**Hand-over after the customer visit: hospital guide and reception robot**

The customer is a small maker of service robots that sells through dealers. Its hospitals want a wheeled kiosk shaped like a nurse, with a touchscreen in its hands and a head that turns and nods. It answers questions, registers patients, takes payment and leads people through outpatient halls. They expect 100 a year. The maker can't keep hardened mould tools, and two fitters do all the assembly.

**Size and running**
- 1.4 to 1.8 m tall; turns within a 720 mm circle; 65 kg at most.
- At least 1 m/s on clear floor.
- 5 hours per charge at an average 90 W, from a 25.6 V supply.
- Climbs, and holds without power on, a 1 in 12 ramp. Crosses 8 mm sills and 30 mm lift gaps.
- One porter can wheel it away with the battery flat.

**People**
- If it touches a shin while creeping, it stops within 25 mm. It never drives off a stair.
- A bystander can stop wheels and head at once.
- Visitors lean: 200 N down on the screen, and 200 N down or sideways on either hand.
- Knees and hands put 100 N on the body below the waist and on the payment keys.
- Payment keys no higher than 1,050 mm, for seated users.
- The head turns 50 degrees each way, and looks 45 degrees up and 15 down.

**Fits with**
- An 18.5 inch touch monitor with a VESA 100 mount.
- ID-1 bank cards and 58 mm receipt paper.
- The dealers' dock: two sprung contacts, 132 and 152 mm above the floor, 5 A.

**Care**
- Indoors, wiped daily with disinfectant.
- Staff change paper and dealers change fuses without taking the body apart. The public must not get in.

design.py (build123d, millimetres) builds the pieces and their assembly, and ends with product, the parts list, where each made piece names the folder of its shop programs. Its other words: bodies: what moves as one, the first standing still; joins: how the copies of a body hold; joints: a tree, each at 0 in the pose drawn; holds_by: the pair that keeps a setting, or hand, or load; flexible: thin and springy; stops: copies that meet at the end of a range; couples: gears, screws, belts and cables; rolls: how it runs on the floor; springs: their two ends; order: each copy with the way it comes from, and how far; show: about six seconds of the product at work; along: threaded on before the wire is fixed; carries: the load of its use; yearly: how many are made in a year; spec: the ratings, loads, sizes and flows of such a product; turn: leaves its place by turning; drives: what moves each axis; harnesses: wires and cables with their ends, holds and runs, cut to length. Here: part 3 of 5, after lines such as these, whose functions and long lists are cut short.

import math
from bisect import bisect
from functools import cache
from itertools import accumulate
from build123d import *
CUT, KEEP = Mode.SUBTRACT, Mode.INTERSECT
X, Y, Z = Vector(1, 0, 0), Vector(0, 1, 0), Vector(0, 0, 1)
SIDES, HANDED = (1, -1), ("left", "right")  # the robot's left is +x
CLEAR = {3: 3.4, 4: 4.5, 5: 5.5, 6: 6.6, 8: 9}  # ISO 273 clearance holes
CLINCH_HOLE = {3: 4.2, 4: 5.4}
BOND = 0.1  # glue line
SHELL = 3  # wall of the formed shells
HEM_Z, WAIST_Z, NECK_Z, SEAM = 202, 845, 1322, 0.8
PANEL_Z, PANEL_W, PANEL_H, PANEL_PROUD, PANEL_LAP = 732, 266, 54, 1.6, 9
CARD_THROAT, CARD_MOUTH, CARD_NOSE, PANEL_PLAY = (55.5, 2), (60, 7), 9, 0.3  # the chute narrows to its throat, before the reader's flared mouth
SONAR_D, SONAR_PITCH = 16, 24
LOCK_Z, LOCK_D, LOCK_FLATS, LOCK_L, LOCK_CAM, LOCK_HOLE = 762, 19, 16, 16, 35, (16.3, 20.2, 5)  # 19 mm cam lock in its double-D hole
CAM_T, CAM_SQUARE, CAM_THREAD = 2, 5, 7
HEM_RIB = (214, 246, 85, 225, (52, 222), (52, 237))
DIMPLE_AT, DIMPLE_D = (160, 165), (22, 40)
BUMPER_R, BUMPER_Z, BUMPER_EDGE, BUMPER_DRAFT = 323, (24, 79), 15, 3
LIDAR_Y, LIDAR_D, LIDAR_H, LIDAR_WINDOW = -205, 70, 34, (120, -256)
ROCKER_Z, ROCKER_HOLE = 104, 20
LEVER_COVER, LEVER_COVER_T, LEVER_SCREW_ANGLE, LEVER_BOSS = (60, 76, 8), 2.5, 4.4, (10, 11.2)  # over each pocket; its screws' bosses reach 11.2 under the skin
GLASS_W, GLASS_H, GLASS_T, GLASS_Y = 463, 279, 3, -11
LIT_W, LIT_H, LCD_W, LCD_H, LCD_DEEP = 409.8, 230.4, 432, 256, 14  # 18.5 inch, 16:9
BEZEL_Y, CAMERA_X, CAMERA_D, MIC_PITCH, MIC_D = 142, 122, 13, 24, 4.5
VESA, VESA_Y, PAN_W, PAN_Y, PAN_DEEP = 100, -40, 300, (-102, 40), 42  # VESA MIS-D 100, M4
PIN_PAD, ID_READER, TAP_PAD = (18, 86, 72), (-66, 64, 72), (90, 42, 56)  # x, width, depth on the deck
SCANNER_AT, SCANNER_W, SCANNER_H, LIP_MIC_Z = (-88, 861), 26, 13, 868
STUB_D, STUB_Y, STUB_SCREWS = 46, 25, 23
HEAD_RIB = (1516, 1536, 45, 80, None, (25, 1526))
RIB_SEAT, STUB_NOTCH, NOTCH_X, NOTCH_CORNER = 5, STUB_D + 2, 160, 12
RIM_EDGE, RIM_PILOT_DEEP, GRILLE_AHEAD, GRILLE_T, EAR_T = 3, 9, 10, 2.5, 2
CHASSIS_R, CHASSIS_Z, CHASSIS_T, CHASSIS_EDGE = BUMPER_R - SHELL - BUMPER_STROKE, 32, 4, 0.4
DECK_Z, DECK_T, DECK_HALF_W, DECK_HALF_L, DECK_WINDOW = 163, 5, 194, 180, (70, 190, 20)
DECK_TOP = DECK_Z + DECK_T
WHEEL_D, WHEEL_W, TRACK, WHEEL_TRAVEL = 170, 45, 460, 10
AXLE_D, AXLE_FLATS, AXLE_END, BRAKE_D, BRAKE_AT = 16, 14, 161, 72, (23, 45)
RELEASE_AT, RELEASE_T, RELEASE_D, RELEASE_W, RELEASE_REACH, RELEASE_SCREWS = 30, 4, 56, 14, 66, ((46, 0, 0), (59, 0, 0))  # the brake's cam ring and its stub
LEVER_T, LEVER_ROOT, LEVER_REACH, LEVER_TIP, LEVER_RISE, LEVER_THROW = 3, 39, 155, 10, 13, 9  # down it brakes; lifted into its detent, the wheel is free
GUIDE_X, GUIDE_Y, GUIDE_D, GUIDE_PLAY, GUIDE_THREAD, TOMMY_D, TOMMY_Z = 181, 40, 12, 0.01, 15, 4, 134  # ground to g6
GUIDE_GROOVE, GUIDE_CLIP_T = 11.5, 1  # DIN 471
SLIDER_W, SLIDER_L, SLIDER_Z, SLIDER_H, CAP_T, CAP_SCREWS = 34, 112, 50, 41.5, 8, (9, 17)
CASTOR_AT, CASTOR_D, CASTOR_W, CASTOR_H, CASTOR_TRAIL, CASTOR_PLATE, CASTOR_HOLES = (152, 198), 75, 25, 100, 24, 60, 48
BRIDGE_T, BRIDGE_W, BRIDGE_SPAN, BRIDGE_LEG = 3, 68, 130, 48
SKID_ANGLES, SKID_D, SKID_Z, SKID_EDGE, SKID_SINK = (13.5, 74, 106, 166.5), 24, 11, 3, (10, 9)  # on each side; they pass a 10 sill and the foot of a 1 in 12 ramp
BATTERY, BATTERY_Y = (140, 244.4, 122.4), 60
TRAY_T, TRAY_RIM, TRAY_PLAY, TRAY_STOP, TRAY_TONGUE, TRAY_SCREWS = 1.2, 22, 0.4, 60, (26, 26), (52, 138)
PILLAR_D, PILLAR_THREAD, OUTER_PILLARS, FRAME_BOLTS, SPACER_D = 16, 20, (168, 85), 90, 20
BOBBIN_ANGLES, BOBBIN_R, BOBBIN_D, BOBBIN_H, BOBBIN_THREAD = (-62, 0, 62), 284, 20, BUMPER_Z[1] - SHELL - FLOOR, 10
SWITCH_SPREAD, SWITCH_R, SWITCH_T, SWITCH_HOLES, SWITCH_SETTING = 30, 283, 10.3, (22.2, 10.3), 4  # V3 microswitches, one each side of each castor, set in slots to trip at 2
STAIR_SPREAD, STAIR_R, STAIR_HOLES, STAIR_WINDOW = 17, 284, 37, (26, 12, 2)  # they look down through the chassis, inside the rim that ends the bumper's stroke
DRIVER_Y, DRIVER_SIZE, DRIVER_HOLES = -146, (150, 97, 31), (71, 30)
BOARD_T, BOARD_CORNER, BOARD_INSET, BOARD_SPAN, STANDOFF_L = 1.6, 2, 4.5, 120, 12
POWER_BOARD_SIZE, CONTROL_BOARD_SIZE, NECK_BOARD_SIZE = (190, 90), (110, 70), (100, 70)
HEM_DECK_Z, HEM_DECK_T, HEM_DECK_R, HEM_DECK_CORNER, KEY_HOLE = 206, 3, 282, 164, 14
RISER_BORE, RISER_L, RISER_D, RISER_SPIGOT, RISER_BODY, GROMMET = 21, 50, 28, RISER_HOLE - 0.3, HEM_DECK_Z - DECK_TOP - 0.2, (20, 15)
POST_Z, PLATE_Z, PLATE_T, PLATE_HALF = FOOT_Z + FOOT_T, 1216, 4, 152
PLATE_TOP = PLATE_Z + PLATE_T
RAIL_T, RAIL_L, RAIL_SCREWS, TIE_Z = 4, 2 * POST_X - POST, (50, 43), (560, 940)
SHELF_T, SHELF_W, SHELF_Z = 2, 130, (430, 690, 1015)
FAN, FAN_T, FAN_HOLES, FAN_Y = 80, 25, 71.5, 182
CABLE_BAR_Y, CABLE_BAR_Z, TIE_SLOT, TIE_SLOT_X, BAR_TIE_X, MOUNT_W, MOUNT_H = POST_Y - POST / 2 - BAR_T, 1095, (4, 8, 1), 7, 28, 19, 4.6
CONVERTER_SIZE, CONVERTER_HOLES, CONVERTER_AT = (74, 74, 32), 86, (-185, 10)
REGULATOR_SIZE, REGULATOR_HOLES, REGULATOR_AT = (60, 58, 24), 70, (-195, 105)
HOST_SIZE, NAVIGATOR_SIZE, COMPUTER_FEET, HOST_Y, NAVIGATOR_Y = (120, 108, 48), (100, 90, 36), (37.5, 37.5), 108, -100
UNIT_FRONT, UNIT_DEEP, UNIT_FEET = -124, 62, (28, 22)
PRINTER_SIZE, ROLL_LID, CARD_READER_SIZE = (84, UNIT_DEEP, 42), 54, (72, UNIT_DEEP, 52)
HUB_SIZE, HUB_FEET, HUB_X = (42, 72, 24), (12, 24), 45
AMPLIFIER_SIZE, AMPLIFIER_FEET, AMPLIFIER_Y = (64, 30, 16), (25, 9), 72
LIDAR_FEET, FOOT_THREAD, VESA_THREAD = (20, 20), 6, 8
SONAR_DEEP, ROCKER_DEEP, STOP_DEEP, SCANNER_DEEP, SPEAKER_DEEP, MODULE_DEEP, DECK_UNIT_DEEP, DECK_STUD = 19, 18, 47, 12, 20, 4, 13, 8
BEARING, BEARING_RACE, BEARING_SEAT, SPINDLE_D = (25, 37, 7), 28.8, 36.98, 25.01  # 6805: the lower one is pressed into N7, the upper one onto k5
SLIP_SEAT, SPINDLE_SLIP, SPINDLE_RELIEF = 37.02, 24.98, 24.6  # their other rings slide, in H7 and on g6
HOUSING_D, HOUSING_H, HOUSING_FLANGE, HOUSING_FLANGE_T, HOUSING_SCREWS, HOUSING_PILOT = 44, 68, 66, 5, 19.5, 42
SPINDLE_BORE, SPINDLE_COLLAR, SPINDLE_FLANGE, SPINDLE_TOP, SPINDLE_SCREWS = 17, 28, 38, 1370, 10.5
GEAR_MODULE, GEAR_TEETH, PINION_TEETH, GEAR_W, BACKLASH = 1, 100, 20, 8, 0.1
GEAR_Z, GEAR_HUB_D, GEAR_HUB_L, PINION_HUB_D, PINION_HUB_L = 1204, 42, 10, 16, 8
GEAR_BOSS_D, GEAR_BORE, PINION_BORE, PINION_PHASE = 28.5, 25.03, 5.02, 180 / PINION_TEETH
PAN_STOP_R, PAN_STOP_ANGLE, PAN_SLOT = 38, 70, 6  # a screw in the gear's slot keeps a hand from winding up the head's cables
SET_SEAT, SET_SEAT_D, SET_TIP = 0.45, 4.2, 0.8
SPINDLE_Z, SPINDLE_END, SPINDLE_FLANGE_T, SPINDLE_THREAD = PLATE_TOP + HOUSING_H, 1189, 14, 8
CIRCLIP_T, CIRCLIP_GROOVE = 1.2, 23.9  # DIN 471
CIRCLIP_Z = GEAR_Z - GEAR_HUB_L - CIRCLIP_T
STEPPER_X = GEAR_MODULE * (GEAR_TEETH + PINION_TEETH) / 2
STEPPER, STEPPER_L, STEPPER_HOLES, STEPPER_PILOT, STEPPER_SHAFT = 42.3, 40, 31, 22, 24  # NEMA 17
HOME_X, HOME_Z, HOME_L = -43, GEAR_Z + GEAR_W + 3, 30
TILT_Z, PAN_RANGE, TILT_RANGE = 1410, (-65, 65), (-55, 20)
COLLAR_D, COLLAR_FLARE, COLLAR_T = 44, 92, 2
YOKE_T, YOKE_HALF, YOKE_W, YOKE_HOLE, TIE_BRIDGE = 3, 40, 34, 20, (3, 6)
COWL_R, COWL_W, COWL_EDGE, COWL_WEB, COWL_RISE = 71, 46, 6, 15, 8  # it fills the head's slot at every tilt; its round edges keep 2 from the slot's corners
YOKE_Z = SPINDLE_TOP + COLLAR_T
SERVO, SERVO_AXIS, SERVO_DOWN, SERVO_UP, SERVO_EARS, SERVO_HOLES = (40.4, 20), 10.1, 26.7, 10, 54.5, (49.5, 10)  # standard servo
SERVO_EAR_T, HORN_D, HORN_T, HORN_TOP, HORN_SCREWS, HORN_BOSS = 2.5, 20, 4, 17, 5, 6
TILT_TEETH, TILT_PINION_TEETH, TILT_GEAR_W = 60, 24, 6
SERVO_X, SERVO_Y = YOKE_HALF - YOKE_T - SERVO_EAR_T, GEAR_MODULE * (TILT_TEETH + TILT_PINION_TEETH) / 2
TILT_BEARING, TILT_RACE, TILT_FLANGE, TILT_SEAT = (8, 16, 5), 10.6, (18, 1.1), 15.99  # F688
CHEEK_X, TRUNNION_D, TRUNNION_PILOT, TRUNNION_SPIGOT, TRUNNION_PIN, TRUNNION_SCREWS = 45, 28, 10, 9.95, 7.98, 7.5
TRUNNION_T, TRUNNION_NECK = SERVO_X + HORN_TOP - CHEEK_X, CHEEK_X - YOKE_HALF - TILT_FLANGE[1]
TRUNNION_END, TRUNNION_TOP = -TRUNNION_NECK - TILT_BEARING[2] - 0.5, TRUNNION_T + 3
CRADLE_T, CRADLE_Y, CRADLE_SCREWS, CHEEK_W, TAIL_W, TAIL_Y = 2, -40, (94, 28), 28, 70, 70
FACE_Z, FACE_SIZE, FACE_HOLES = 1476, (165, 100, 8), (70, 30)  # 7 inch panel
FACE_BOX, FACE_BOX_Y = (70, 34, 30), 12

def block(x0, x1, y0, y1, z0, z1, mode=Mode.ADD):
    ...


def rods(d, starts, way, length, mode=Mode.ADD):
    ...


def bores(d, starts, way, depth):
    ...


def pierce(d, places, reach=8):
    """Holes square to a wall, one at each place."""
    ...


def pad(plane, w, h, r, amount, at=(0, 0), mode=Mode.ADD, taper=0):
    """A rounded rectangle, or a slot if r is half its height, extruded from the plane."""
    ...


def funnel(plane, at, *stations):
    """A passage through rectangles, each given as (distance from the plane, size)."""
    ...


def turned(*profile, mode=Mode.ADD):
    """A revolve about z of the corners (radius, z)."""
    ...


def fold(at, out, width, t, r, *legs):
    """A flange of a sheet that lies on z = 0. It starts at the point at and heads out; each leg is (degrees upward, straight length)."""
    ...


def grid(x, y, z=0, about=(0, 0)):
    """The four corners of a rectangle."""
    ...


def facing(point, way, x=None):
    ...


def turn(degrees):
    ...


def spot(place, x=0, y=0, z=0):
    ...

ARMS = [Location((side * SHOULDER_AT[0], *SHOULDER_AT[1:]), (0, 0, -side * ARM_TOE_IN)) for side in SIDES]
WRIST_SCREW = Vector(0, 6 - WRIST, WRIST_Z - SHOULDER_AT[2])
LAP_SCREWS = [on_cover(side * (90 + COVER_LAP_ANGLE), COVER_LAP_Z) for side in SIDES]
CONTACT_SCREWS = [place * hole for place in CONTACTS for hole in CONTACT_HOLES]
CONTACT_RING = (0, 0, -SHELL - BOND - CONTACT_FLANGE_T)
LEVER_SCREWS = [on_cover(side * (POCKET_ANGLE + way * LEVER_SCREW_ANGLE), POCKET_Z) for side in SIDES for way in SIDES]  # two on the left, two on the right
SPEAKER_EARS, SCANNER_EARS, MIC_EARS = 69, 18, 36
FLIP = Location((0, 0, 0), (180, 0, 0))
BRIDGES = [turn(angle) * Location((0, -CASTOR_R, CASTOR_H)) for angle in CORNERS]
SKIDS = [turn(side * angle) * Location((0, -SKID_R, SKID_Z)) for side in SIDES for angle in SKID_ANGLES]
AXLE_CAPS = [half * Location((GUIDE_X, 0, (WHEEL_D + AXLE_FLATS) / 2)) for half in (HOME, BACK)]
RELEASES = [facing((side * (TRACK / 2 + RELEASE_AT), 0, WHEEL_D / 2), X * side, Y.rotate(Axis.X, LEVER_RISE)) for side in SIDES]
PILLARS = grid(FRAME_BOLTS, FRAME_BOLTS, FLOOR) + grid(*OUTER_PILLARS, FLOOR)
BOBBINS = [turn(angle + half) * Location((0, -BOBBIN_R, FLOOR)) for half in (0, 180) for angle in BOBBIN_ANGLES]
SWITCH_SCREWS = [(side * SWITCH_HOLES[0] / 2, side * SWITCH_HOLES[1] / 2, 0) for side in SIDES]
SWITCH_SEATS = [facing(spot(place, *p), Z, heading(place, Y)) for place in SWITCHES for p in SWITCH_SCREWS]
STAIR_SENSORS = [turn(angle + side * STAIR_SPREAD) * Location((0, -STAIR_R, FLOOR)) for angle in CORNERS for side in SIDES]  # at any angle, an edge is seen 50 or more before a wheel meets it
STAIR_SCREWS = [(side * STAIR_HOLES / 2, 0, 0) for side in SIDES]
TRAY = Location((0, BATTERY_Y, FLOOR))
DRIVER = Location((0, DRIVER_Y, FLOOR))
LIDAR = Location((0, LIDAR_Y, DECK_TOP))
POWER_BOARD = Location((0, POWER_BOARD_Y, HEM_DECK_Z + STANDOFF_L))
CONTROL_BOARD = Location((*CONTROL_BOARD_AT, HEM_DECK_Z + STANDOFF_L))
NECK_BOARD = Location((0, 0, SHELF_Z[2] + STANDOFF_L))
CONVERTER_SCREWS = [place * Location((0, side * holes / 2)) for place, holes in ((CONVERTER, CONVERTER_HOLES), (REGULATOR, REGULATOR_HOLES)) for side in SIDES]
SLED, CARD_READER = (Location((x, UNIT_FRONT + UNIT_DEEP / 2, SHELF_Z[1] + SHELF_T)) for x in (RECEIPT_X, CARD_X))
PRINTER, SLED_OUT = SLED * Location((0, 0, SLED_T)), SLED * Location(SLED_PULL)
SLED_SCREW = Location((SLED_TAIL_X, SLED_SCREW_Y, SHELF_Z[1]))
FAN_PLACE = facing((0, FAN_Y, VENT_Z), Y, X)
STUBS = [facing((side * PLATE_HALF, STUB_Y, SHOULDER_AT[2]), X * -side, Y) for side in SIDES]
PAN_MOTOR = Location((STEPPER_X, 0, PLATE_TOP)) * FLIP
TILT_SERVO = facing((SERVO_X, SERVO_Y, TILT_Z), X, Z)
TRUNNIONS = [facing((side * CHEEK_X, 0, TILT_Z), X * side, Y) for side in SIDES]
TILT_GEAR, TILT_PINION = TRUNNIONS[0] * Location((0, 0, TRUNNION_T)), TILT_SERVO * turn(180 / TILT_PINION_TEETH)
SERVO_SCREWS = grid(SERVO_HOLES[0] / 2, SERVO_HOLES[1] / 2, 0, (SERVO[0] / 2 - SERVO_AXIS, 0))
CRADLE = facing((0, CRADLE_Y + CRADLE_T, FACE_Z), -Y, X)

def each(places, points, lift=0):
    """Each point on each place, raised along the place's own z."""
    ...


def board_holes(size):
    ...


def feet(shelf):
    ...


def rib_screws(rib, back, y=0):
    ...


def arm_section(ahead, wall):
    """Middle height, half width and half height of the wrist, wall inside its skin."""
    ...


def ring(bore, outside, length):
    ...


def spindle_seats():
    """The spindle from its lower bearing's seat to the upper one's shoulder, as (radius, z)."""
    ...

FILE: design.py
def make_neck_spindle():  # z = 0 is the shoulder that rests on the upper bearing
    r, bore, top, end, clip = SPINDLE_SLIP / 2, SPINDLE_BORE / 2, SPINDLE_TOP - SPINDLE_Z, SPINDLE_END - SPINDLE_Z, CIRCLIP_Z - SPINDLE_Z
    with BuildPart() as spindle:
        turned((bore, end), (r - 0.5, end), (r, end + 0.5), (r, clip - 0.1), (CIRCLIP_GROOVE / 2, clip - 0.1), (CIRCLIP_GROOVE / 2, clip + CIRCLIP_T), (r, clip + CIRCLIP_T), *spindle_seats(),
               (SPINDLE_COLLAR / 2, 0), (SPINDLE_COLLAR / 2, top - SPINDLE_FLANGE_T), (SPINDLE_FLANGE / 2, top - SPINDLE_FLANGE_T), (SPINDLE_FLANGE / 2, top - 0.5),
               (SPINDLE_FLANGE / 2 - 0.5, top), (bore, top))
        for side in SIDES:  # drilled seats for the gear's set screws
            seat = Vector(0, side * (r - SET_SEAT), GEAR_Z - GEAR_HUB_L / 2 - SPINDLE_Z)
            bores(SET_SEAT_D, [seat], Y * side, 2)
            add(Solid.make_cone(SET_SEAT_D / 2, 0, 0.3 * SET_SEAT_D, Plane(seat, z_dir=Y * -side)), mode=CUT)
        bores(3, grid(SPINDLE_SCREWS, SPINDLE_SCREWS, top), -Z, SPINDLE_THREAD)
        bores(2.5, grid(SPINDLE_SCREWS, SPINDLE_SCREWS, top), -Z, SPINDLE_THREAD + 2)
    return spindle.part


def gear_outline(teeth):
    """Involute teeth of 20 degrees, one of them on +x."""
    pitch = GEAR_MODULE * teeth / 2
    base, root, tip = pitch * math.cos(math.radians(20)), pitch - 1.25 * GEAR_MODULE, pitch + GEAR_MODULE
    involute = lambda r: math.tan(a := math.acos(min(base / r, 1))) - a
    half = lambda r: (math.pi * GEAR_MODULE / 2 - BACKLASH) / (2 * pitch) + involute(pitch) - involute(r)
    point = lambda k, r, side: (r * math.cos(a := 2 * math.pi * k / teeth + side * half(r)), r * math.sin(a))
    with BuildSketch(mode=Mode.PRIVATE) as outline:
        with BuildLine():
            for k in range(teeth):
                for side in SIDES:
                    ThreePointArc(*[point(k, r, side) for r in (root, pitch, tip)])
                Line(point(k, tip, -1), point(k, tip, 1))
                Line(point(k, root, 1), point(k + 1, root, -1))
        make_face()
    return outline.sketch


def make_pan_gear():
    with BuildPart() as gear:
        extrude(gear_outline(GEAR_TEETH), amount=GEAR_W, dir=Z)
        rods(GEAR_HUB_D, [(0, 0, 0)], -Z, GEAR_HUB_L)
        rods(GEAR_BOSS_D, [(0, 0, 0)], Z, PLATE_Z - GEAR_Z)
        bores(GEAR_BORE, [(0, 0, -GEAR_HUB_L)], Z, 40)
        bores(4, [(0, -GEAR_HUB_D, -GEAR_HUB_L / 2)], Y, 2 * GEAR_HUB_D)
        bores(4, [(HOME_X, 0, 0)], Z, GEAR_W)  # the home sensor sees this screw's head
        with BuildSketch():
            with BuildLine(mode=Mode.PRIVATE):
                arc = CenterArc((0, 0), PAN_STOP_R, 90 - PAN_STOP_ANGLE, 2 * PAN_STOP_ANGLE)
            SlotArc(arc, PAN_SLOT)
        extrude(amount=GEAR_W, dir=Z, mode=CUT)
    return gear.part


def make_pan_pinion():
    with BuildPart() as pinion:
        extrude(gear_outline(PINION_TEETH), amount=GEAR_W, dir=Z)
        rods(PINION_HUB_D, [(0, 0, 0)], -Z, PINION_HUB_L)
        bores(PINION_BORE, [(0, 0, -PINION_HUB_L)], Z, 40)
        bores(3, [(0, 0, -PINION_HUB_L / 2)], (-Y).rotate(Axis.Z, -PINION_PHASE), PINION_HUB_D)
    return pinion.part


def make_neck_collar():  # a sleeve that laps the torso against dust, and a cowl that keeps fingers out of the head's slot; about the tilt axis
    low, top, r = NECK_Z + 1.5 - TILT_Z, SPINDLE_TOP - TILT_Z, COLLAR_D / 2
    with BuildPart() as collar:
        rods(2 * COWL_R, [(-COWL_W / 2, 0, 0)], X, COWL_W)
        fillet(collar.edges().filter_by(GeomType.CIRCLE), COWL_EDGE)
        bores(2 * (COWL_R - COLLAR_T), [(COLLAR_T - COWL_W / 2, 0, 0)], X, COWL_W - 2 * COLLAR_T)
        fillet(collar.edges(Select.LAST).filter_by(GeomType.CIRCLE), COWL_EDGE - COLLAR_T)
        bores(2 * (COWL_R - COWL_WEB), [(-COWL_W, 0, 0)], X, 2 * COWL_W)
        block(-COWL_W, COWL_W, -COWL_R - 1, COWL_R + 1, COWL_RISE, COWL_R + 1, CUT)
        bores(COLLAR_D - 3, [(0, 0, low)], Z, top - low + COLLAR_T)
        turned((SPINDLE_BORE / 2, top), (r - 2.7, top), (r - 2.7, low + 4), (r + 8, low), (r + 8, low - 7), (r + 10, low - 7), (r + 10, low), (COLLAR_FLARE / 2, low),
               (COLLAR_FLARE / 2, low + 1.5), (r + 6, low + 4), (r, low + 8), (r, top + COLLAR_T), (SPINDLE_BORE / 2, top + COLLAR_T))
        bores(CLEAR[3], grid(SPINDLE_SCREWS, SPINDLE_SCREWS, top), Z, COLLAR_T)
    return collar.part


def make_neck_yoke():  # at the ends of its tilt the cradle lands on the cheeks' toes, or on the left cheek's horn
    t, half, axis, foot = YOKE_T, YOKE_HALF - 2 * YOKE_T, TILT_Z - YOKE_Z, YOKE_W / 2
    middle, long, wide = axis + SERVO[0] / 2 - SERVO_AXIS, SERVO_EARS / 2 + 2.5, SERVO[1] / 2 + 4
    tilted = lambda y, z, degrees: Vector(y, z).rotate(Axis.Z, degrees) + Y * axis
    toe = [tilted(y, -CHEEK_W / 2, TILT_RANGE[1]) for y in (-20, CRADLE_Y - 1)]
    horn = [tilted(CRADLE_Y + CRADLE_T, z, TILT_RANGE[0]) for z in (32, 24)]
    with BuildPart() as yoke:
        block(-half, half, -60, 60, 0, t)
        for side in SIDES:
            fold((side * half, 0, 0), X * side, 120, t, t, (90, 2 * axis + 20))
        with BuildSketch(Plane.YZ) as outline:
            Polygon((-foot, -1), (foot, -1), (foot, 12), (SERVO_Y - wide, middle - long), (SERVO_Y + wide, middle - long), (SERVO_Y + wide, middle + long), (foot, middle + long),
                    *horn, (-foot, axis + 5), *toe, (toe[1].X, 2 * t + 1), (-foot, 2 * t + 1), align=None)
            fillet(outline.vertices().group_by(Axis.X)[-1], 8)
        extrude(amount=YOKE_HALF + 1, both=True, mode=KEEP)
        block(-YOKE_HALF - 1, 0, foot, 70, 0, 3 * axis, CUT)  # only the left cheek carries the servo, put in from within
        block(-YOKE_HALF - 1, 0, -70, 70, axis + foot, 3 * axis, CUT)
        pad(Plane.YZ, SERVO[1] + 0.6, SERVO[0] + 0.6, 0.5, YOKE_HALF, (SERVO_Y, middle), CUT)
        bores(3, [spot(TILT_SERVO, *p) - Z * YOKE_Z for p in SERVO_SCREWS], X, 10)
        bores(TILT_SEAT, [(-YOKE_HALF, 0, axis)], X, 2 * YOKE_HALF)
        bores(YOKE_HOLE, [(0, 0, 0)], Z, t)  # wider than the nylon collar's bore, which keeps the cables off its edge
        block(-YOKE_HOLE, YOKE_HOLE, *TIE_BRIDGE, 0, t)  # the head's cables are tied to it
        bores(CLEAR[3], grid(SPINDLE_SCREWS, SPINDLE_SCREWS), Z, t)
    return yoke.part


def make_trunnion():  # z = 0 lies on the cradle's cheek; its pin runs in the bearing, and its outer pilot centres the gear
    pin, pilot, end, top = TRUNNION_PIN / 2, TRUNNION_SPIGOT / 2, TRUNNION_END, TRUNNION_TOP
    with BuildPart() as trunnion:
        turned((0, end), (pin - 0.5, end), (pin, end + 0.5), (pin, -TRUNNION_NECK), (pilot, -TRUNNION_NECK), (pilot, 0), (TRUNNION_D / 2, 0),
               (TRUNNION_D / 2, TRUNNION_T), (pilot, TRUNNION_T), (pilot, top - 0.5), (pilot - 0.5, top), (0, top))
        bores(CLEAR[3], grid(TRUNNION_SCREWS, TRUNNION_SCREWS), Z, TRUNNION_T)
    return trunnion.part


def plate_gear(teeth, bore, screws):
    with BuildPart() as gear:
        extrude(gear_outline(teeth), amount=TILT_GEAR_W, dir=Z)
        bores(bore, [(0, 0, 0)], Z, TILT_GEAR_W)
        bores(CLEAR[3], grid(screws, screws), Z, TILT_GEAR_W)
    return gear.part


def make_tilt_gear():
    return plate_gear(TILT_TEETH, TRUNNION_PILOT, TRUNNION_SCREWS)


def make_tilt_pinion():
    return plate_gear(TILT_PINION_TEETH, HORN_BOSS, HORN_SCREWS)


def make_head_cradle():  # x across, y up, z toward the face
    t, half, axis = CRADLE_T, CHEEK_X - 2 * CRADLE_T, TILT_Z - FACE_Z
    deep, screw_y = -CRADLE_Y - t, HEAD_RIB[5][1] - FACE_Z
    with BuildPart() as cradle:
        pad(Plane.XY, 2 * CRADLE_SCREWS[0] + 12, 2 * FACE_HOLES[1] + 16, 6, t)
        block(-half + 3, half - 3, axis, 0, 0, t)
        block(-half, half, axis + CHEEK_W / 2 + 4, 0, 0, t)
        block(-half, half, axis - CHEEK_W / 2, axis + CHEEK_W / 2, 0, t)
        block(-TAIL_W / 2, TAIL_W / 2, 0, TAIL_Y, 0, t)
        for side in SIDES:
            fold((side * half, axis, 0), X * side, CHEEK_W, t, t, (-90, deep + CHEEK_W / 2 - t))
        fillet(cradle.edges().filter_by(Axis.X).group_by(Axis.Z)[0], 8)
        fold((0, TAIL_Y, 0), Y, TAIL_W, t, t, (-90, HEAD_RIB[3] + deep - 3 * t), (-90, TAIL_Y - screw_y + 10))
        pad(Plane.XY, FACE_BOX[0] + 4, FACE_BOX[1] + 4, 3, t, (0, FACE_BOX_Y), CUT)
        bores(CLEAR[3], grid(*CRADLE_SCREWS) + grid(*FACE_HOLES), Z, t)
        bores(TRUNNION_PILOT, [(-100, axis, -deep)], X, 200)
        bores(CLINCH_HOLE[3], [(-100, p.X, p.Y) for p in grid(TRUNNION_SCREWS, TRUNNION_SCREWS, 0, (axis, -deep))], X, 200)
        bores(CLINCH_HOLE[4], [(side * HEAD_RIB[5][0], screw_y, -deep - HEAD_RIB[3]) for side in SIDES], Z, t)
    return cradle.part


# ---------------------------------------------------------------- boards

def bare_board(size):
    with BuildPart() as board:
        pad(Plane.XY, *size, BOARD_CORNER, BOARD_T)
        bores(3.2, board_holes(size), Z, BOARD_T)
    return board.part


def make_power_board():
    return bare_board(POWER_BOARD_SIZE)


def make_control_board():
    return bare_board(CONTROL_BOARD_SIZE)


def make_neck_board():
    return bare_board(NECK_BOARD_SIZE)


# ---------------------------------------------------------------- bought units

MOUTHS = {  # a socket's opening and depth, to its connector's standard
    "USB-A": (12.5, 5.2, 12), "USB-B": (8.5, 7.8, 9), "USB-C": (8.4, 2.6, 6.5), "HDMI": (14, 4.6, 9), "RJ45": (11.9, 6.9, 13), "barrel": (6.3, 6.3, 9.5), "XT60": (14.2, 6.9, 8),
    "pluggable 5.08 3": (15.5, 8.5, 8), "Micro-Fit 2x1": (4, 7, 6), "Micro-Fit 2x4": (13, 7, 6), "Mini-Fit 2x1": (9.8, 5.6, 9), "Mini-Fit 2x4": (18.2, 9.8, 9), "JST GH 4": (6.4, 4.4, 3),
    **{f"JST PH {n}": (2 * n + 2, 4.7, 4.5) for n in (2, 3, 4, 6)},
}
SOCKETS = {  # connector, middle of its mouth, way out, way along its pins
    "Battery": {"power": ("XT60", (-40, BATTERY[1] / 2, 95), Y, X)},

    "Wheel driver": {"supply": ("XT60", (-45, 25, DRIVER_SIZE[2]), Z, X), "can": ("JST PH 3", (10, 10, DRIVER_SIZE[2]), Z, X),
                     "enable": ("JST PH 2", (-50, 0, DRIVER_SIZE[2]), Z, X),
                     **{f"{hand} {name}": (by, (side * (DRIVER_SIZE[0] / 2 - 10), y, 20), X * side, Y)
                        for hand, side in zip(HANDED, SIDES) for name, by, y in (("brake", "Micro-Fit 2x1", 36), ("encoder", "Micro-Fit 2x4", 21), ("phases", "pluggable 5.08 3", 1))}},
    "Converter": {"in": ("Mini-Fit 2x1", (27, 22, CONVERTER_SIZE[2]), Z, Y), "out": ("Mini-Fit 2x4", (27, -12, CONVERTER_SIZE[2]), Z, Y)},
    "Printer regulator": {"in": ("Mini-Fit 2x1", (21, 15, REGULATOR_SIZE[2]), Z, Y), "out": ("Micro-Fit 2x1", (-21, 15, REGULATOR_SIZE[2]), Z, Y)},
    "Stair sensor": {"signal": ("JST PH 3", (0, 0, 13), Z, X)},
    **dict.fromkeys(("Sonar pair", "Single sonar"), {"signal": ("JST PH 4", (0, 0, -SONAR_DEEP), -Z, X)}),
    "Lidar": {"signal": ("JST GH 4", (0, LIDAR_D / 2, 9), Y, X)},
    "Host computer": {"network": ("RJ45", (-20, -HOST_SIZE[1] / 2, 20), -Y, X),
                      **{name: (by, (side * HOST_SIZE[0] / 2, y, 20), X * side, Y) for name, by, side, y in (
                          ("power", "barrel", -1, -20), ("printer", "USB-A", -1, 10), ("fan", "JST PH 2", -1, 40),
                          ("video", "HDMI", 1, -30), ("usb1", "USB-A", 1, -6), ("face", "USB-C", 1, 14), ("usb2", "USB-A", 1, 36))}},
    "Navigation computer": {"network": ("RJ45", (0, NAVIGATOR_SIZE[1] / 2, 16), Y, X),
                            **{name: (by, (side * NAVIGATOR_SIZE[0] / 2, y, 16), X * side, Y) for name, by, side, y in (
                                ("power", "barrel", -1, 10), ("usb1", "USB-A", 1, -25), ("usb2", "USB-A", 1, 5), ("usb3", "USB-A", 1, 27))}},
    "Receipt printer": {"signal": ("USB-B", (28, UNIT_DEEP / 2, 18), Y, X), "power": ("Mini-Fit 2x1", (8, UNIT_DEEP / 2, 18), Y, X)},
    "Card reader": {"signal": ("USB-B", (-18, 18, CARD_READER_SIZE[2]), Z, X)},
    "USB hub": {"signal": ("USB-B", (HUB_SIZE[0] / 2, 12, 12), X, Y), "power": ("barrel", (HUB_SIZE[0] / 2, -12, 12), X, Y),
                **{f"port{k + 1}": ("USB-A", (20 * (k % 2) - 10, 16 * (k // 2) - 24, HUB_SIZE[2]), Z, X) for k in range(7)}},
    "Amplifier": {"signal": ("USB-C", (-AMPLIFIER_SIZE[0] / 2, 0, 9), -X, Y), "speaker": ("JST PH 4", (-15, 0, AMPLIFIER_SIZE[2]), Z, X)},
    **{name: {"signal": ("JST PH 4", (0, unit[2] / 2 - 4, -8), Y, X)} for name, unit in (("PIN pad", PIN_PAD), ("ID reader", ID_READER))},
    **{name: {"signal": ("JST GH 4", (0, 0, -deep), -Z, X)} for name, deep in (("Code scanner", SCANNER_DEEP), ("Microphone array", MODULE_DEEP), ("Camera", MODULE_DEEP), ("Floor camera", 2 * MODULE_DEEP))},
    "Speaker": {"signal": ("JST PH 4", (-25, 0, -SPEAKER_DEEP), -Z, X)},
    "Touch monitor": {**{name: (by, (x, VESA_Y, -PAN_DEEP), -Z, Y) for name, by, x in (("video", "HDMI", 22), ("signal", "USB-B", 0), ("power", "barrel", -22))},
                      **{name: ("JST PH 4", (x, PAN_Y[1], -24), Y, X) for name, x in (("microphones", 0), ("camera", CAMERA_X))}},
    "Face display": {"signal": ("USB-C", (0, FACE_BOX_Y - FACE_BOX[1] / 2, 6 - FACE_BOX[2]), -Y, X)},
    "Pan motor": {"signal": ("JST PH 6", (0, STEPPER / 2, 6 - STEPPER_L), Y, X)},
}


def sockets(piece):
    for by, at, out, row in SOCKETS[piece].values():
        wide, high, deep = MOUTHS[by]
        bores(wide, [at], -out, deep) if by == "barrel" else pad(Plane(at, row, out), wide, high, 0.5, -deep, mode=CUT)


def make_hub_motor_axle():  # axle, wound stator and the housing of the brake; z points outboard from the wheel's middle
    end = AXLE_END - TRACK / 2
    with BuildPart() as axle:
        turned((0, end), (AXLE_D / 2 - 1, end), (AXLE_D / 2, end + 1), (AXLE_D / 2, -30), (12.5, -30), (12.5, -11), (54, -11), (54, 11), (8.5, 11),
               (8.5, BRAKE_AT[0]), (BRAKE_D / 2, BRAKE_AT[0]), (BRAKE_D / 2, BRAKE_AT[1]), (0, BRAKE_AT[1]))
        for side in SIDES:
            block(-10, 10, side * AXLE_FLATS / 2, side * 10, end, -31, CUT)
        with BuildSketch(Plane.XY.offset(RELEASE_AT - 0.1)):  # room for the release ring, whose stub leaves by either side
            Circle(RELEASE_D / 2 + 0.2)
            with Locations(*[turn(90 + side * (90 - rise)) for side in SIDES for rise in (LEVER_RISE, LEVER_RISE + LEVER_THROW)]):
                Rectangle(BRAKE_D, RELEASE_W, align=(Align.MIN, Align.CENTER))
            Circle(8.5, mode=CUT)
        extrude(amount=RELEASE_T + 0.2, mode=CUT)
    return axle.part


def make_hub_motor_release():  # its ramps lift the brake's armature, with or without power
    with BuildPart() as release:
        add(ring(17.1, RELEASE_D, RELEASE_T))
        block(RELEASE_D / 4, RELEASE_REACH, -RELEASE_W / 2, RELEASE_W / 2, 0, RELEASE_T)
        bores(4, RELEASE_SCREWS, Z, RELEASE_T)
    return release.part


def make_hub_motor_rotor():  # magnet ring, rim and side covers with their bearings
    with BuildPart() as rotor:
        turned((12.55, -21), (24, -21), (30, -17), (64, -17), (64, -20), (67, -20), (67, 20), (64, 20), (64, 17), (30, 17), (22, 22), (8.55, 22),
               (8.55, 11.2), (54.5, 11.2), (54.5, -11.2), (12.55, -11.2))
        with Locations((0, 0, 18)):
            with PolarLocations(45, 6):
                Box(40, 5, 3)
    return rotor.part


def make_hub_motor_tyre():
    with BuildPart() as tyre:
        Cylinder(WHEEL_D / 2, WHEEL_W)
        fillet(tyre.edges().filter_by(GeomType.CIRCLE), 9)
        Hole(67)
        for z in (-8, 6):
            turned((WHEEL_D / 2 - 2, z), (WHEEL_D, z), (WHEEL_D, z + 2), (WHEEL_D / 2 - 2, z + 2), mode=CUT)
    return tyre.part


def make_castor_plate():
    with BuildPart() as plate:
        pad(Plane.XY, CASTOR_PLATE, CASTOR_PLATE, 5, -2)
        bores(6.2, grid(CASTOR_HOLES / 2, CASTOR_HOLES / 2), -Z, 2)
        turned((0, -2), (14.4, -2), (18.4, -5.6), (4, -5.6), (4, -12.2), (5.8, -12.2), (3.6, -14), (0, -14))  # ball race and king pin
    return plate.part


def make_castor_fork():
    axle = CASTOR_D / 2 - CASTOR_H
    with BuildPart() as fork:
        with BuildSketch(Plane.XZ) as side:
            Polygon((20, -10), (-20, -10), (-CASTOR_TRAIL - 10, axle - 8), (-CASTOR_TRAIL + 4, axle - 8), (20, -18), align=None)
            fillet(side.vertices().group_by(Axis.Y)[0], 6)
        extrude(amount=CASTOR_W / 2 + 4.5, both=True)
        block(-50, 50, -CASTOR_W / 2 - 2.5, CASTOR_W / 2 + 2.5, -CASTOR_H, -12, CUT)
        turned((0, -10), (20, -10), (18.4, -6), (0, -6))
        bores(8.2, [(0, 0, 0)], -Z, 14)
        rods(6, [(-CASTOR_TRAIL, -CASTOR_W / 2 - 8, axle)], Y, CASTOR_W + 16)
    return fork.part


def make_castor_wheel():
    with BuildPart() as wheel:
        with Locations(Location((-CASTOR_TRAIL, 0, CASTOR_D / 2 - CASTOR_H), (90, 0, 0))):
            Cylinder(CASTOR_D / 2, CASTOR_W)
            fillet(wheel.edges().filter_by(GeomType.CIRCLE), 3)
            Cylinder(7.4, CASTOR_W + 4.6)
            Cylinder(3.1, 30, mode=CUT)
    return wheel.part


def case(size, feet_at=None, r=3):
    """A unit's case on z = 0, with four M3 holes underneath."""
    pad(Plane.XY, size[0], size[1], r, size[2])
    if feet_at:
        bores(3, grid(*feet_at), Z, FOOT_THREAD)


def fins(size, half, deep, pitch=6):
    """Cooling grooves along y in the top of a case."""
    with Locations((0, 0, size[2])):
        with GridLocations(pitch, 0, int(2 * half / pitch), 1):
            Box(pitch / 2, size[1], 2 * deep, mode=CUT)


def make_battery():
    with BuildPart() as pack:
        case(BATTERY, r=6)
        fillet(pack.edges().group_by(Axis.Z)[0] + pack.edges().group_by(Axis.Z)[-1], 3)
        sockets("Battery")
    return pack.part


def make_wheel_driver():
    w, d, h = DRIVER_SIZE
    with BuildPart() as driver:
        case((w, d, 3))
        case((w - 20, d, h))
        bores(CLEAR[4], grid(*DRIVER_HOLES), Z, 3)
        sockets("Wheel driver")
    return driver.part


def converter(piece, size, holes):
    with BuildPart() as unit:
        case((30, holes + 10, 3))
        case(size)
        fins(size, 15, 8)
        bores(CLEAR[4], [(0, side * holes / 2, 0) for side in SIDES], Z, 3)
        sockets(piece)
    return unit.part


def make_converter():
    return converter("Converter", CONVERTER_SIZE, CONVERTER_HOLES)


def make_printer_regulator():
    return converter("Printer regulator", REGULATOR_SIZE, REGULATOR_HOLES)


def make_stair_sensor():
    with BuildPart() as sensor:
        pad(Plane.XY, STAIR_HOLES + 7.5, 7.5, 3.75, 2)
        case((29.5, 13, 13), r=1)
        rods(7, [(side * 8.5, 0, 0) for side in SIDES], -Z, 3)
        bores(3.2, STAIR_SCREWS, Z, 2)
        sockets("Stair sensor")
    return sensor.part


def make_bumper_switch():  # the tip of its spring-steel lever stands at the bumper's inner wall, and bends for the rest of the stroke
    tip = 50
    reach = SWITCH_R - math.sqrt((BUMPER_R - SHELL - 1.2) ** 2 - tip ** 2)
    with BuildPart() as switch:
        pad(Plane.XY.offset(-SWITCH_T / 2), 28, 16, 2, SWITCH_T)
        with BuildSketch():
            Polygon((-12, -7), (-12, -9.2), (tip, reach), (tip, reach + 0.5), (-11.5, -8.8), (-11.5, -7), align=None)
        extrude(amount=2.15, both=True)
        pierce(3.1, [Location(p) for p in SWITCH_SCREWS])
    return switch.part


def make_bumper_bobbin():
    with BuildPart() as bobbin:
        rods(BOBBIN_D, [(0, 0, 0)], Z, BOBBIN_H)
        rods(6, [(0, 0, 0)], -Z, BOBBIN_THREAD)
        bores(6, [(0, 0, BOBBIN_H)], -Z, BOBBIN_THREAD)
    return bobbin.part


def make_door_lock():  # barrel and plug
    with BuildPart() as lock:
        rods(LOCK_D, [(0, 0, 0)], -Z, LOCK_L)
        block(-LOCK_FLATS / 2, LOCK_FLATS / 2, -LOCK_D, LOCK_D, -LOCK_L, 0, KEEP)
        turned((0, 0), (11.5, 0), (11.5, 1.5), (10.5, 2.5), (0, 2.5))
        block(-1.1, 1.1, -3.9, 3.9, -10, 3, CUT)
        pad(Plane.XY.offset(-LOCK_L), CAM_SQUARE - 0.1, CAM_SQUARE - 0.1, 0.5, 0.2 - CAM_T)
        bores(4, [(0, 0, -LOCK_L - CAM_T)], Z, CAM_THREAD)
    return lock.part


def make_door_lock_nut():
    with BuildPart() as nut:
        with BuildSketch(Plane.XY.offset(-SHELL - 0.05)):
            RegularPolygon(11, 6, major_radius=False)
            Circle(LOCK_D / 2, mode=CUT)
        extrude(amount=-3)
    return nut.part


def make_door_lock_cam():  # it sits on the plug's square
    with BuildPart() as cam:
        pad(Plane.XY.offset(-LOCK_L), 16, LOCK_CAM + 8, 5, -CAM_T, (0, LOCK_CAM / 2 - 4))
        pad(Plane.XY.offset(-LOCK_L), CAM_SQUARE, CAM_SQUARE, 0.5, -CAM_T, mode=CUT)
    return cam.part


def make_thumb_screw():  # DIN 464, M4 x 8
    with BuildPart() as screw:
        turned((0, -8), (1.5, -8), (2, -7.5), (2, 0), (4, 0), (4, 6), (8, 6), (8, 9.5), (0, 9.5))
    return screw.part


def sonar(offsets):
    with BuildPart() as module:
        pad(Plane.XY.offset(-7), 22, 22 + 2 * max(offsets), 4, -SONAR_DEEP + 7)
        rods(SONAR_D - 0.15, [(0, y, 0.6) for y in offsets], -Z, 8)  # transducers in rubber sleeves
        for y in offsets:
            add(Location((0, y, 0)) * ring(7, 10, 1), mode=CUT)
        sockets("Sonar pair")
    return module.part


def make_sonar_pair():
    return sonar([side * SONAR_PITCH / 2 for side in SIDES])


def make_single_sonar():
    return sonar([0])


def make_lidar():
    r = LIDAR_D / 2
    with BuildPart() as lidar:
        turned((0, 0), (r, 0), (r, 16), (r - 2, 16), (r - 2, 17), (r - 1, 17), (r - 2, LIDAR_H - 2), (r - 4, LIDAR_H), (0, LIDAR_H))
        block(-12, 12, 0, r, 0, 14)
        bores(3, grid(*LIDAR_FEET), Z, FOOT_THREAD)
        sockets("Lidar")
    return lidar.part


def make_power_switch():
    r = ROCKER_HOLE / 2 - 0.1
    with BuildPart() as switch:
        turned((0, 2), (r + 1, 2), (r + 1.7, 0), (r, 0), (r, -SHELL - 0.3), (r + 0.5, -SHELL - 0.3), (r, -9), (r, -ROCKER_DEEP), (0, -ROCKER_DEEP))
        with Locations(Location((0, 0, 2), (12, 0, 0))):
            Cylinder(r - 2, 4)
    return switch.part


def make_grommet():
    hole, bore = (d / 2 for d in GROMMET)
    with BuildPart() as grommet:
        turned((bore, -2), (hole + 3, -2), (hole + 3, 0), (hole, 0), (hole, HEM_DECK_T), (hole + 3, HEM_DECK_T), (hole + 3, HEM_DECK_T + 2), (bore, HEM_DECK_T + 2))
    return grommet.part


def make_tie_mount():  # the bundle lies along x
    with BuildPart() as mount:
        pad(Plane.XY, MOUNT_W, MOUNT_W, 2, 1.8)
        pad(Plane.XY, 9, 6, 1, MOUNT_H)
        block(-2.2, 2.2, -4, 4, 1.8, MOUNT_H - 1, CUT)
    return mount.part


def computer(piece, size):
    with BuildPart() as unit:
        case(size, COMPUTER_FEET, 5)
        fins(size, size[0] / 2 - 8, 7)
        sockets(piece)
    return unit.part


def make_host_computer():
    return computer("Host computer", HOST_SIZE)


def make_navigation_computer():
    return computer("Navigation computer", NAVIGATOR_SIZE)


def make_fan():
    with BuildPart() as fan:
        case((FAN, FAN, FAN_T), r=4)
        bores(FAN - 4, [(0, 0, 0)], Z, FAN_T)
        rods(32, [(0, 0, 2)], Z, FAN_T - 2)
        with Locations((0, 0, FAN_T - 1)):
            with PolarLocations(27, 4, 45):
                Box(26, 3, 2)
        with Locations((0, 0, 11)):
            with PolarLocations(25, 7):
                Box(22, 18, 1, rotation=(40, 0, 0))
        bores(CLEAR[4], grid(FAN_HOLES / 2, FAN_HOLES / 2), Z, FAN_T)
    return fan.part


def make_receipt_printer():  # for 58 paper, its roll of 50 under the round lid
    with BuildPart() as printer:
        case(PRINTER_SIZE, UNIT_FEET)
        rods(ROLL_LID, [(-33, 3, PRINTER_SIZE[2])], X, 66)
        pad(Plane.XZ.offset(UNIT_DEEP / 2), 60, 2, 0.5, -3, (0, PANEL_Z - PRINTER.position.Z), CUT)
        sockets("Receipt printer")
    return printer.part


def make_card_reader():  # a card goes 55 into its nose, and stands 18 out of the panel
    nose, slot = Plane.XZ.offset(UNIT_DEEP / 2 + CARD_NOSE), (0, PANEL_Z - CARD_READER.position.Z)
    with BuildPart() as reader:
        case(CARD_READER_SIZE, UNIT_FEET)
        pad(nose, CARD_MOUTH[0] + 4, CARD_MOUTH[1] + 4, 2, -CARD_NOSE, slot)
        funnel(nose, slot, (0, CARD_MOUTH), (-8, (55, 1.5)), (-55, (55, 1.5)))
        sockets("Card reader")
    return reader.part


def make_usb_hub():
    with BuildPart() as hub:
        case(HUB_SIZE, HUB_FEET)
        sockets("USB hub")
    return hub.part


def make_amplifier():
    with BuildPart() as amplifier:
        case(AMPLIFIER_SIZE, AMPLIFIER_FEET)
        sockets("Amplifier")
    return amplifier.part


def deck_unit(unit):
    _, w, d = unit
    pad(Plane.XY, w, d, 3, 1.5)
    pad(Plane.XY, w - 20, d - 8, 2, -DECK_UNIT_DEEP)
    rods(3, [(side * (w / 2 - 5), 0, 0) for side in SIDES], -Z, DECK_STUD)


def make_pin_pad():
    with BuildPart() as keypad:
        deck_unit(PIN_PAD)
        with BuildSketch():
            with GridLocations(18, 15, 4, 4):
                RectangleRounded(15, 12, 1.5)
        extrude(amount=2.7)
        sockets("PIN pad")
    return keypad.part


def make_id_reader():
    with BuildPart() as reader:
        deck_unit(ID_READER)
        sockets("ID reader")
    return reader.part


def eared(half, high):
    pad(Plane.XY, 2 * half + 8, high, 2, -EAR_T)
    bores(3.2, [(side * half, 0, 0) for side in SIDES], -Z, EAR_T)


def make_code_scanner():
    with BuildPart() as scanner:
        eared(SCANNER_EARS, 8)
        pad(Plane.XY.offset(-SCANNER_DEEP), SCANNER_W, SCANNER_H, 1, SCANNER_DEEP + 14)
        bores(7, [(side * 6, 0, 14) for side in SIDES], -Z, 1)
        sockets("Code scanner")
    return scanner.part


def make_floor_camera():
    with BuildPart() as camera:
        eared(SCANNER_EARS, 8)
        pad(Plane.XY.offset(MODULE_DEEP), 24, 18, 2, -3 * MODULE_DEEP)
        bores(7, [(side * 5.5, 0, MODULE_DEEP) for side in SIDES], -Z, 1)
        sockets("Floor camera")
    return camera.part


def make_microphone_array():
    with BuildPart() as array:
        eared(MIC_EARS, 12)
        pad(Plane.XY, 2 * MIC_PITCH + 10, 8, 1, -MODULE_DEEP)
        sockets("Microphone array")
    return array.part


def make_camera():
    with BuildPart() as camera:
        pad(Plane.XY, 38, 15, 2, -MODULE_DEEP)
        turned((0, 0), (CAMERA_D / 2 - 0.2, 0), (CAMERA_D / 2 - 0.2, 3.8), (4, 3.8), (3, 2.8), (0, 3.2))
        sockets("Camera")
    return camera.part


def make_speaker():
    with BuildPart() as speaker:
        eared(SPEAKER_EARS, 10)
        pad(Plane.XY, 124, 36, 5, -SPEAKER_DEEP)
        with Locations(*[(side * 32, 0, -2) for side in SIDES]):
            Cone(6, 15, 4, mode=CUT)
        sockets("Speaker")
    return speaker.part


def make_touch_monitor():
    with BuildPart() as monitor:
        pad(Plane.XY, GLASS_W, GLASS_H, 3, -GLASS_T, (0, GLASS_Y))
        pad(Plane.XY, LCD_W, LCD_H, 4, -LCD_DEEP, (0, GLASS_Y))
        pad(Plane.XY, PAN_W, PAN_Y[1] - PAN_Y[0], 10, -PAN_DEEP, (0, sum(PAN_Y) / 2))
        pad(Plane.XY, LIT_W + 2.4, LIT_H + 2.4, 0.5, -GLASS_T, (0, GLASS_Y), CUT)
        bores(4, grid(VESA / 2, VESA / 2, -PAN_DEEP, (0, VESA_Y)), Z, VESA_THREAD)
        sockets("Touch monitor")
    return monitor.part


def make_monitor_panel():
    with BuildPart() as panel:
        pad(Plane.XY.offset(-GLASS_T), LIT_W, LIT_H, 0.5, GLASS_T - 1, (0, GLASS_Y))
    return panel.part


def make_face_display():
    with BuildPart() as display:
        case(FACE_SIZE, FACE_HOLES)
        pad(Plane.XY.offset(FACE_SIZE[2]), 154.1, 85.9, 0.5, -0.5, mode=CUT)
        pad(Plane.XY, *FACE_BOX[:2], 2, -FACE_BOX[2], (0, FACE_BOX_Y))
        sockets("Face display")
    return display.part


def make_stop_button_body():
    with BuildPart() as body:
        turned((0, -19), (9, -19), (9.4, -17), (9, -17), (9, -13), (11, -13), (11, 0), (14.75, 0), (14.75, 10), (13.75, 11), (9.15, 11), (9.15, 5), (0, 5))
    return body.part


def make_stop_button_head():
    with BuildPart() as head:
        turned((0, 10), (9, 10), (9, 20), (20, 20), (20, 39), (0, 39))
        fillet(head.edges().group_by(Axis.Z)[-1], 9.5)
    return head.part


def make_stop_button_nut():
    return ring(22, 29, 6)


def make_stop_button_contacts():
    with BuildPart() as contacts:
        pad(Plane.XY.offset(-13), 30, 38, 2, -8)
        pad(Plane.XY.offset(-13), 20, 38, 1, 13 - STOP_DEEP)
        turned((0, -13), (9.05, -13), (9.05, -16.95), (9.45, -16.95), (9.45, -19.1), (0, -19.1), mode=CUT)  # it clips over the body's bead
    return contacts.part


def make_pan_motor():
    with BuildPart() as motor:
        block(-STEPPER / 2, STEPPER / 2, -STEPPER / 2, STEPPER / 2, -STEPPER_L, 0)
        chamfer(motor.edges().filter_by(Axis.Z), 4.5)
        rods(STEPPER_PILOT, [(0, 0, 0)], Z, 2)
        bores(5.2, [(0, 0, 2)], -Z, 9)
        bores(3, grid(STEPPER_HOLES / 2, STEPPER_HOLES / 2), -Z, 4.5)
        sockets("Pan motor")
    return motor.part


def make_pan_motor_shaft():
    with BuildPart() as shaft:
        rods(5, [(0, 0, -6.8)], Z, STEPPER_SHAFT + 6.8)
        block(-3, 3, 2, 3, STEPPER_SHAFT - 15, STEPPER_SHAFT, CUT)
    return shaft.part


def make_home_sensor():
    with BuildPart() as sensor:
        rods(8, [(0, 0, 0)], Z, HOME_L)
    return sensor.part


def make_tilt_servo():
    middle = (SERVO[0] / 2 - SERVO_AXIS, 0)
    with BuildPart() as servo:
        pad(Plane.XY.offset(-SERVO_DOWN), *SERVO, 1, SERVO_DOWN + SERVO_UP, middle)
        pad(Plane.XY, SERVO_EARS, SERVO[1], 1.6, SERVO_EAR_T, middle)
        bores(CLEAR[3], SERVO_SCREWS, Z, SERVO_EAR_T)
        rods(13, [(0, 0, SERVO_UP)], Z, 1.6)
        bores(6.1, [(0, 0, SERVO_UP - 6)], Z, 8)
    return servo.part


def make_tilt_servo_horn():  # output shaft and round aluminium horn
    with BuildPart() as horn:
        turned((0, SERVO_UP - 5.9), (2.95, SERVO_UP - 5.9), (2.95, 12), (4.5, 12), (4.5, HORN_TOP - HORN_T), (HORN_D / 2, HORN_TOP - HORN_T), (HORN_D / 2, HORN_TOP), (0, HORN_TOP))
        rods(HORN_BOSS - 0.05, [(0, 0, HORN_TOP)], Z, 2)
        bores(3, grid(HORN_SCREWS, HORN_SCREWS, HORN_TOP), -Z, HORN_T)
    return horn.part


def make_tilt_bearing_outer_ring():
    with BuildPart() as race:
        add(ring(TILT_RACE + 0.4, *TILT_BEARING[1:]))
        add(Location((0, 0, TILT_BEARING[2] - TILT_FLANGE[1])) * ring(TILT_RACE + 0.4, *TILT_FLANGE))
    return race.part


def open_ring(groove, outside, t):
    with BuildPart() as clip:
        add(ring(groove, outside, t))
        block(-1.5, 1.5, 0, outside, 0, t, CUT)
    return clip.part


def make_circlip():  # DIN 471, 25 x 1.2
    return open_ring(CIRCLIP_GROOVE, 30, CIRCLIP_T)


def make_post_circlip():  # DIN 471, 12 x 1
    return open_ring(GUIDE_GROOVE, 15.5, GUIDE_CLIP_T)


@cache
def make_fastener(standard):
    """A screw, nut or insert from its standard name, as in "ISO4762 M4x12"."""
    kind, size = standard.split()
    d, length = ([float(v) for v in size.lstrip("M").split("x")] + [0])[:2]
    r = d / 2
    shank = [(r, 0), (r, 0.12 * d - length), (0.76 * r, -length), (0, -length)]
    with BuildPart() as part:
        if kind == "ISO4762":
            head = {3: 5.5, 4: 7, 5: 8.5, 6: 10, 8: 13}[d] / 2
            turned((0, d), (0.9 * head, d), (head, 0.9 * d), (head, 0), *shank)
        elif kind == "ISO7380":
            head = {3: 5.7, 4: 7.6, 5: 9.5, 6: 10.5, 8: 14}[d] / 2
            turned((0, 0.55 * d), (0.45 * head, 0.55 * d), (0.9 * head, 0.22 * d), (head, 0.08 * d), (head, 0), *shank)
        elif kind == "ISO4026":
            turned((0, 0), *shank)
        elif kind == "TAPPING":
            turned((0, 2.4), (1.8, 2.4), (2.75, 1.4), (2.75, 0), (r, 0), (r, 0.8 * d - length), (0.3, -length), (0, -length))
        elif kind == "INSERT":
            turned((r, 0), (r + 0.5, 0), (r + 0.5, -length), (r, -length))
        elif kind == "STANDOFF":
            add(ring(d, CLINCH_HOLE[d], length))
        elif kind == "CLINCH":
            body = {3: 6.3, 4: 7.9}[d] / 2
            turned((r, -0.9), (CLINCH_HOLE[d] / 2, -0.9), (CLINCH_HOLE[d] / 2, 0), (body, 0), (body, r), (r, r))
        else:
            flats, high, locked = {3: (5.5, 2.4, 4), 6: (10, 5.2, 7), 8: (13, 6.8, 9.2)}[d]
            with BuildSketch():
                RegularPolygon(flats / 2, 6, major_radius=False)
            extrude(amount=r if kind == "ISO4035" else high)
            if kind == "ISO10511":
                turned((0, high), (0.47 * flats, high), (0.4 * flats, locked), (0, locked))
            bores(d, [(0, 0, 0)], Z, 10)
        if kind in ("ISO4762", "ISO7380", "ISO4026"):
            top, key, deep = {"ISO4762": (1, 0.8, 0.55), "ISO7380": (0.55, 0.6, 0.33), "ISO4026": (0, 0.5, 0.6)}[kind]
            with BuildSketch(Plane.XY.offset(top * d)):
                RegularPolygon(key * r, 6, major_radius=False)
            extrude(amount=-deep * d, mode=CUT)
    return part.part


# ---------------------------------------------------------------- fasteners

def under(places):
    return [place * FLIP for place in places]


def along(points, way):
    return [facing(p, way) for p in points]


def from_within(rib, sheet):
    return along(rib_screws(rib, False, sheet - rib[3]), Y)


def from_without(*ribs):
    return [place for rib in ribs for place in along(rib_screws(rib, True, rib[3] + RIB_SEAT), Y)]


STANDARDS = {"Cap screw": "ISO4762", "Button screw": "ISO7380", "Set screw": "ISO4026", "Tapping screw": "TAPPING", "Nut": "ISO4032", "Thin nut": "ISO4035",
             "Lock nut": "ISO10511", "Insert": "INSERT", "Clinch nut": "CLINCH", "Standoff": "STANDOFF"}
BOARDS = {"power": (POWER_BOARD, POWER_BOARD_SIZE), "control": (CONTROL_BOARD, CONTROL_BOARD_SIZE), "neck": (NECK_BOARD, NECK_BOARD_SIZE)}
FASTENERS = {  # what they hold: (piece, places); screws in metal threads go in with medium threadlocker, or with a dry patch where they touch plastic
    "castors": ("Button screw M6x16", under(each(BRIDGES, grid(CASTOR_HOLES / 2, CASTOR_HOLES / 2), -2))),
    "castor nuts": ("Lock nut M6", each(BRIDGES, grid(CASTOR_HOLES / 2, CASTOR_HOLES / 2), BRIDGE_T)),
    "skids": ("Cap screw M5x16", under(each(SKIDS, [(0, 0, SKID_SINK[1])]))),
    "guide feet": ("Button screw M6x16", along(grid(GUIDE_X, GUIDE_Y, CHASSIS_Z), -Z)),
    "guide tops": ("Button screw M6x16", along(grid(GUIDE_X, GUIDE_Y, DECK_TOP), Z)),
    **{f"{hand} axle": ("Cap screw M5x20", each([cap], grid(*CAP_SCREWS), CAP_T)) for hand, cap in zip(HANDED, AXLE_CAPS)},
    **{f"{hand} lever": ("Button screw M4x8", each([release], RELEASE_SCREWS, RELEASE_T + LEVER_T)) for hand, release in zip(HANDED, RELEASES)},
    "tray pegs": ("Cap screw M4x6", each([TRAY], grid(*TRAY_SCREWS)[1::2])),
    "battery tray": ("Cap screw M4x6", each([TRAY], grid(*TRAY_SCREWS)[::2], TRAY_T)),
    "driver": ("Button screw M4x8", each([DRIVER], grid(*DRIVER_HOLES), 3)),
    **{f"{name} standoffs": ("Standoff M3x12", each([place], board_holes(size), -STANDOFF_L)) for name, (place, size) in BOARDS.items()},
    **{f"{name} board": ("Button screw M3x6", each([place], board_holes(size), BOARD_T)) for name, (place, size) in BOARDS.items()},
    "stair sensors": ("Button screw M3x6", each(STAIR_SENSORS, STAIR_SCREWS, 2)),
    "bumper switches": ("Cap screw M3x20", each(SWITCH_SEATS, [(0, 0, SWITCH_T / 2)])),
    "switch nuts": ("Lock nut M3", under(each(SWITCH_SEATS, [(0, 0, -SWITCH_T / 2 - CHASSIS_T)]))),
    "bumper": ("Button screw M6x10", each(BOBBINS, [(0, 0, BOBBIN_H + SHELL)])),
    "pillars": ("Button screw M8x20", along([p - Z * CHASSIS_T for p in PILLARS], -Z)),
    "base deck": ("Button screw M8x20", along(grid(*OUTER_PILLARS, DECK_TOP), Z)),
    "lidar": ("Button screw M3x10", under(each([LIDAR], grid(*LIDAR_FEET), -DECK_T))),
    "contacts": ("Button screw M3x10", under(each(CONTACT_SCREWS, [CONTACT_RING]))),
    "lap inserts": ("Insert M4x8", each(LAP_SCREWS, [(0, 0, -SHELL - 2 * BOND)])),
    "cover laps": ("Button screw M4x10", LAP_SCREWS),
    "lever inserts": ("Insert M4x8", under(each(LEVER_SCREWS, [(0, 0, -LEVER_BOSS[1])]))),
    "lever covers": ("Button screw M4x10", each(LEVER_SCREWS, [(0, 0, LEVER_COVER_T + BOND / 2)])),
    "base cover": ("Button screw M4x8", along(grid(*DIMPLE_AT, DECK_TOP + SHELL), Z)),
    "hem nuts": ("Clinch nut M4", along(rib_screws(HEM_RIB, True, HEM_RIB[3] - HEM_DECK_T), -Y) + under(each(CONVERTER_SCREWS, [(0, 0, -HEM_DECK_T)]))),
    "converter": ("Button screw M4x8", each(CONVERTER_SCREWS, [(0, 0, 3)])),
    "frame": ("Cap screw M8x65", along(grid(FRAME_BOLTS, FRAME_BOLTS, POST_Z), Z)),
    **{f"shelf {k + 1}": ("Button screw M4x6", along(grid(*RAIL_SCREWS, z + SHELF_T), Z)) for k, z in enumerate(SHELF_Z)},
    **{f"units {k + 1}": ("Button screw M3x6", under(feet(k))) for k in range(3)},
    "printer": ("Cap screw M3x8", under(each([SLED], grid(*UNIT_FEET)))),
    "sled nut": ("Clinch nut M4", under([SLED_SCREW])),
    "fan nuts": ("Clinch nut M4", under(each([FAN_PLACE], grid(FAN_HOLES / 2, FAN_HOLES / 2), -SHELF_T))),
    "fan": ("Cap screw M4x30", each([FAN_PLACE], grid(FAN_HOLES / 2, FAN_HOLES / 2), FAN_T)),
    "arms": ("Cap screw M5x12", each(STUBS, grid(STUB_SCREWS / 2, STUB_SCREWS / 2), PLATE_T)),
    "wrists": ("Tapping screw 2.9x9.5", [arm * facing(WRIST_SCREW + X * side * (arm_section(-WRIST_SCREW.Y - 2.75, 0)[1]), X * side) for arm, side in zip(ARMS, SIDES)]),
    "pan motor": ("Button screw M3x8", each([PAN_MOTOR], grid(STEPPER_HOLES / 2, STEPPER_HOLES / 2), PLATE_T)),
    "neck housing": ("Cap screw M4x10", along(grid(HOUSING_SCREWS, HOUSING_SCREWS, PLATE_TOP + HOUSING_FLANGE_T), Z)),
    "home sensor": ("Thin nut M8x1", along([(HOME_X, 0, PLATE_TOP)], Z)),

    "home target": ("Button screw M4x8", along([(HOME_X, 0, GEAR_Z + GEAR_W)], Z)),
    "pan stop": ("Cap screw M4x12", along([(0, PAN_STOP_R, PLATE_TOP)], Z)),
    "gear": ("Set screw M4x8", [facing((0, side * (SPINDLE_D / 2 - SET_TIP + 8), GEAR_Z - GEAR_HUB_L / 2), Y * side) for side in SIDES]),
    "pinion": ("Set screw M3x6", along([(STEPPER_X, -8, GEAR_Z - PINION_HUB_L / 2)], -Y)),
    "yoke": ("Button screw M3x10", along(grid(SPINDLE_SCREWS, SPINDLE_SCREWS, YOKE_Z + YOKE_T), Z)),
    "servo": ("Button screw M3x6", under(each([TILT_SERVO], SERVO_SCREWS))),
    "tilt pinion": ("Button screw M3x10", each([TILT_PINION], grid(HORN_SCREWS, HORN_SCREWS), HORN_TOP + TILT_GEAR_W)),
    "cheek nuts": ("Clinch nut M3", under(each(TRUNNIONS, grid(TRUNNION_SCREWS, TRUNNION_SCREWS), -CRADLE_T))),
    "tilt gear": ("Button screw M3x16", each([TILT_GEAR], grid(TRUNNION_SCREWS, TRUNNION_SCREWS), TILT_GEAR_W)),
    "trunnion": ("Button screw M3x10", each(TRUNNIONS[1:], grid(TRUNNION_SCREWS, TRUNNION_SCREWS), TRUNNION_T)),
    "face display": ("Button screw M3x6", under(each([CRADLE], grid(*FACE_HOLES)))),
    "face frame": ("Tapping screw 2.9x9.5", under(each([CRADLE], grid(*CRADLE_SCREWS)))),
    "head nuts": ("Clinch nut M4", along(rib_screws(HEAD_RIB, True, HEAD_RIB[3] - CRADLE_T), -Y)),
    "head back": ("Cap screw M4x10", from_without(HEAD_RIB)),
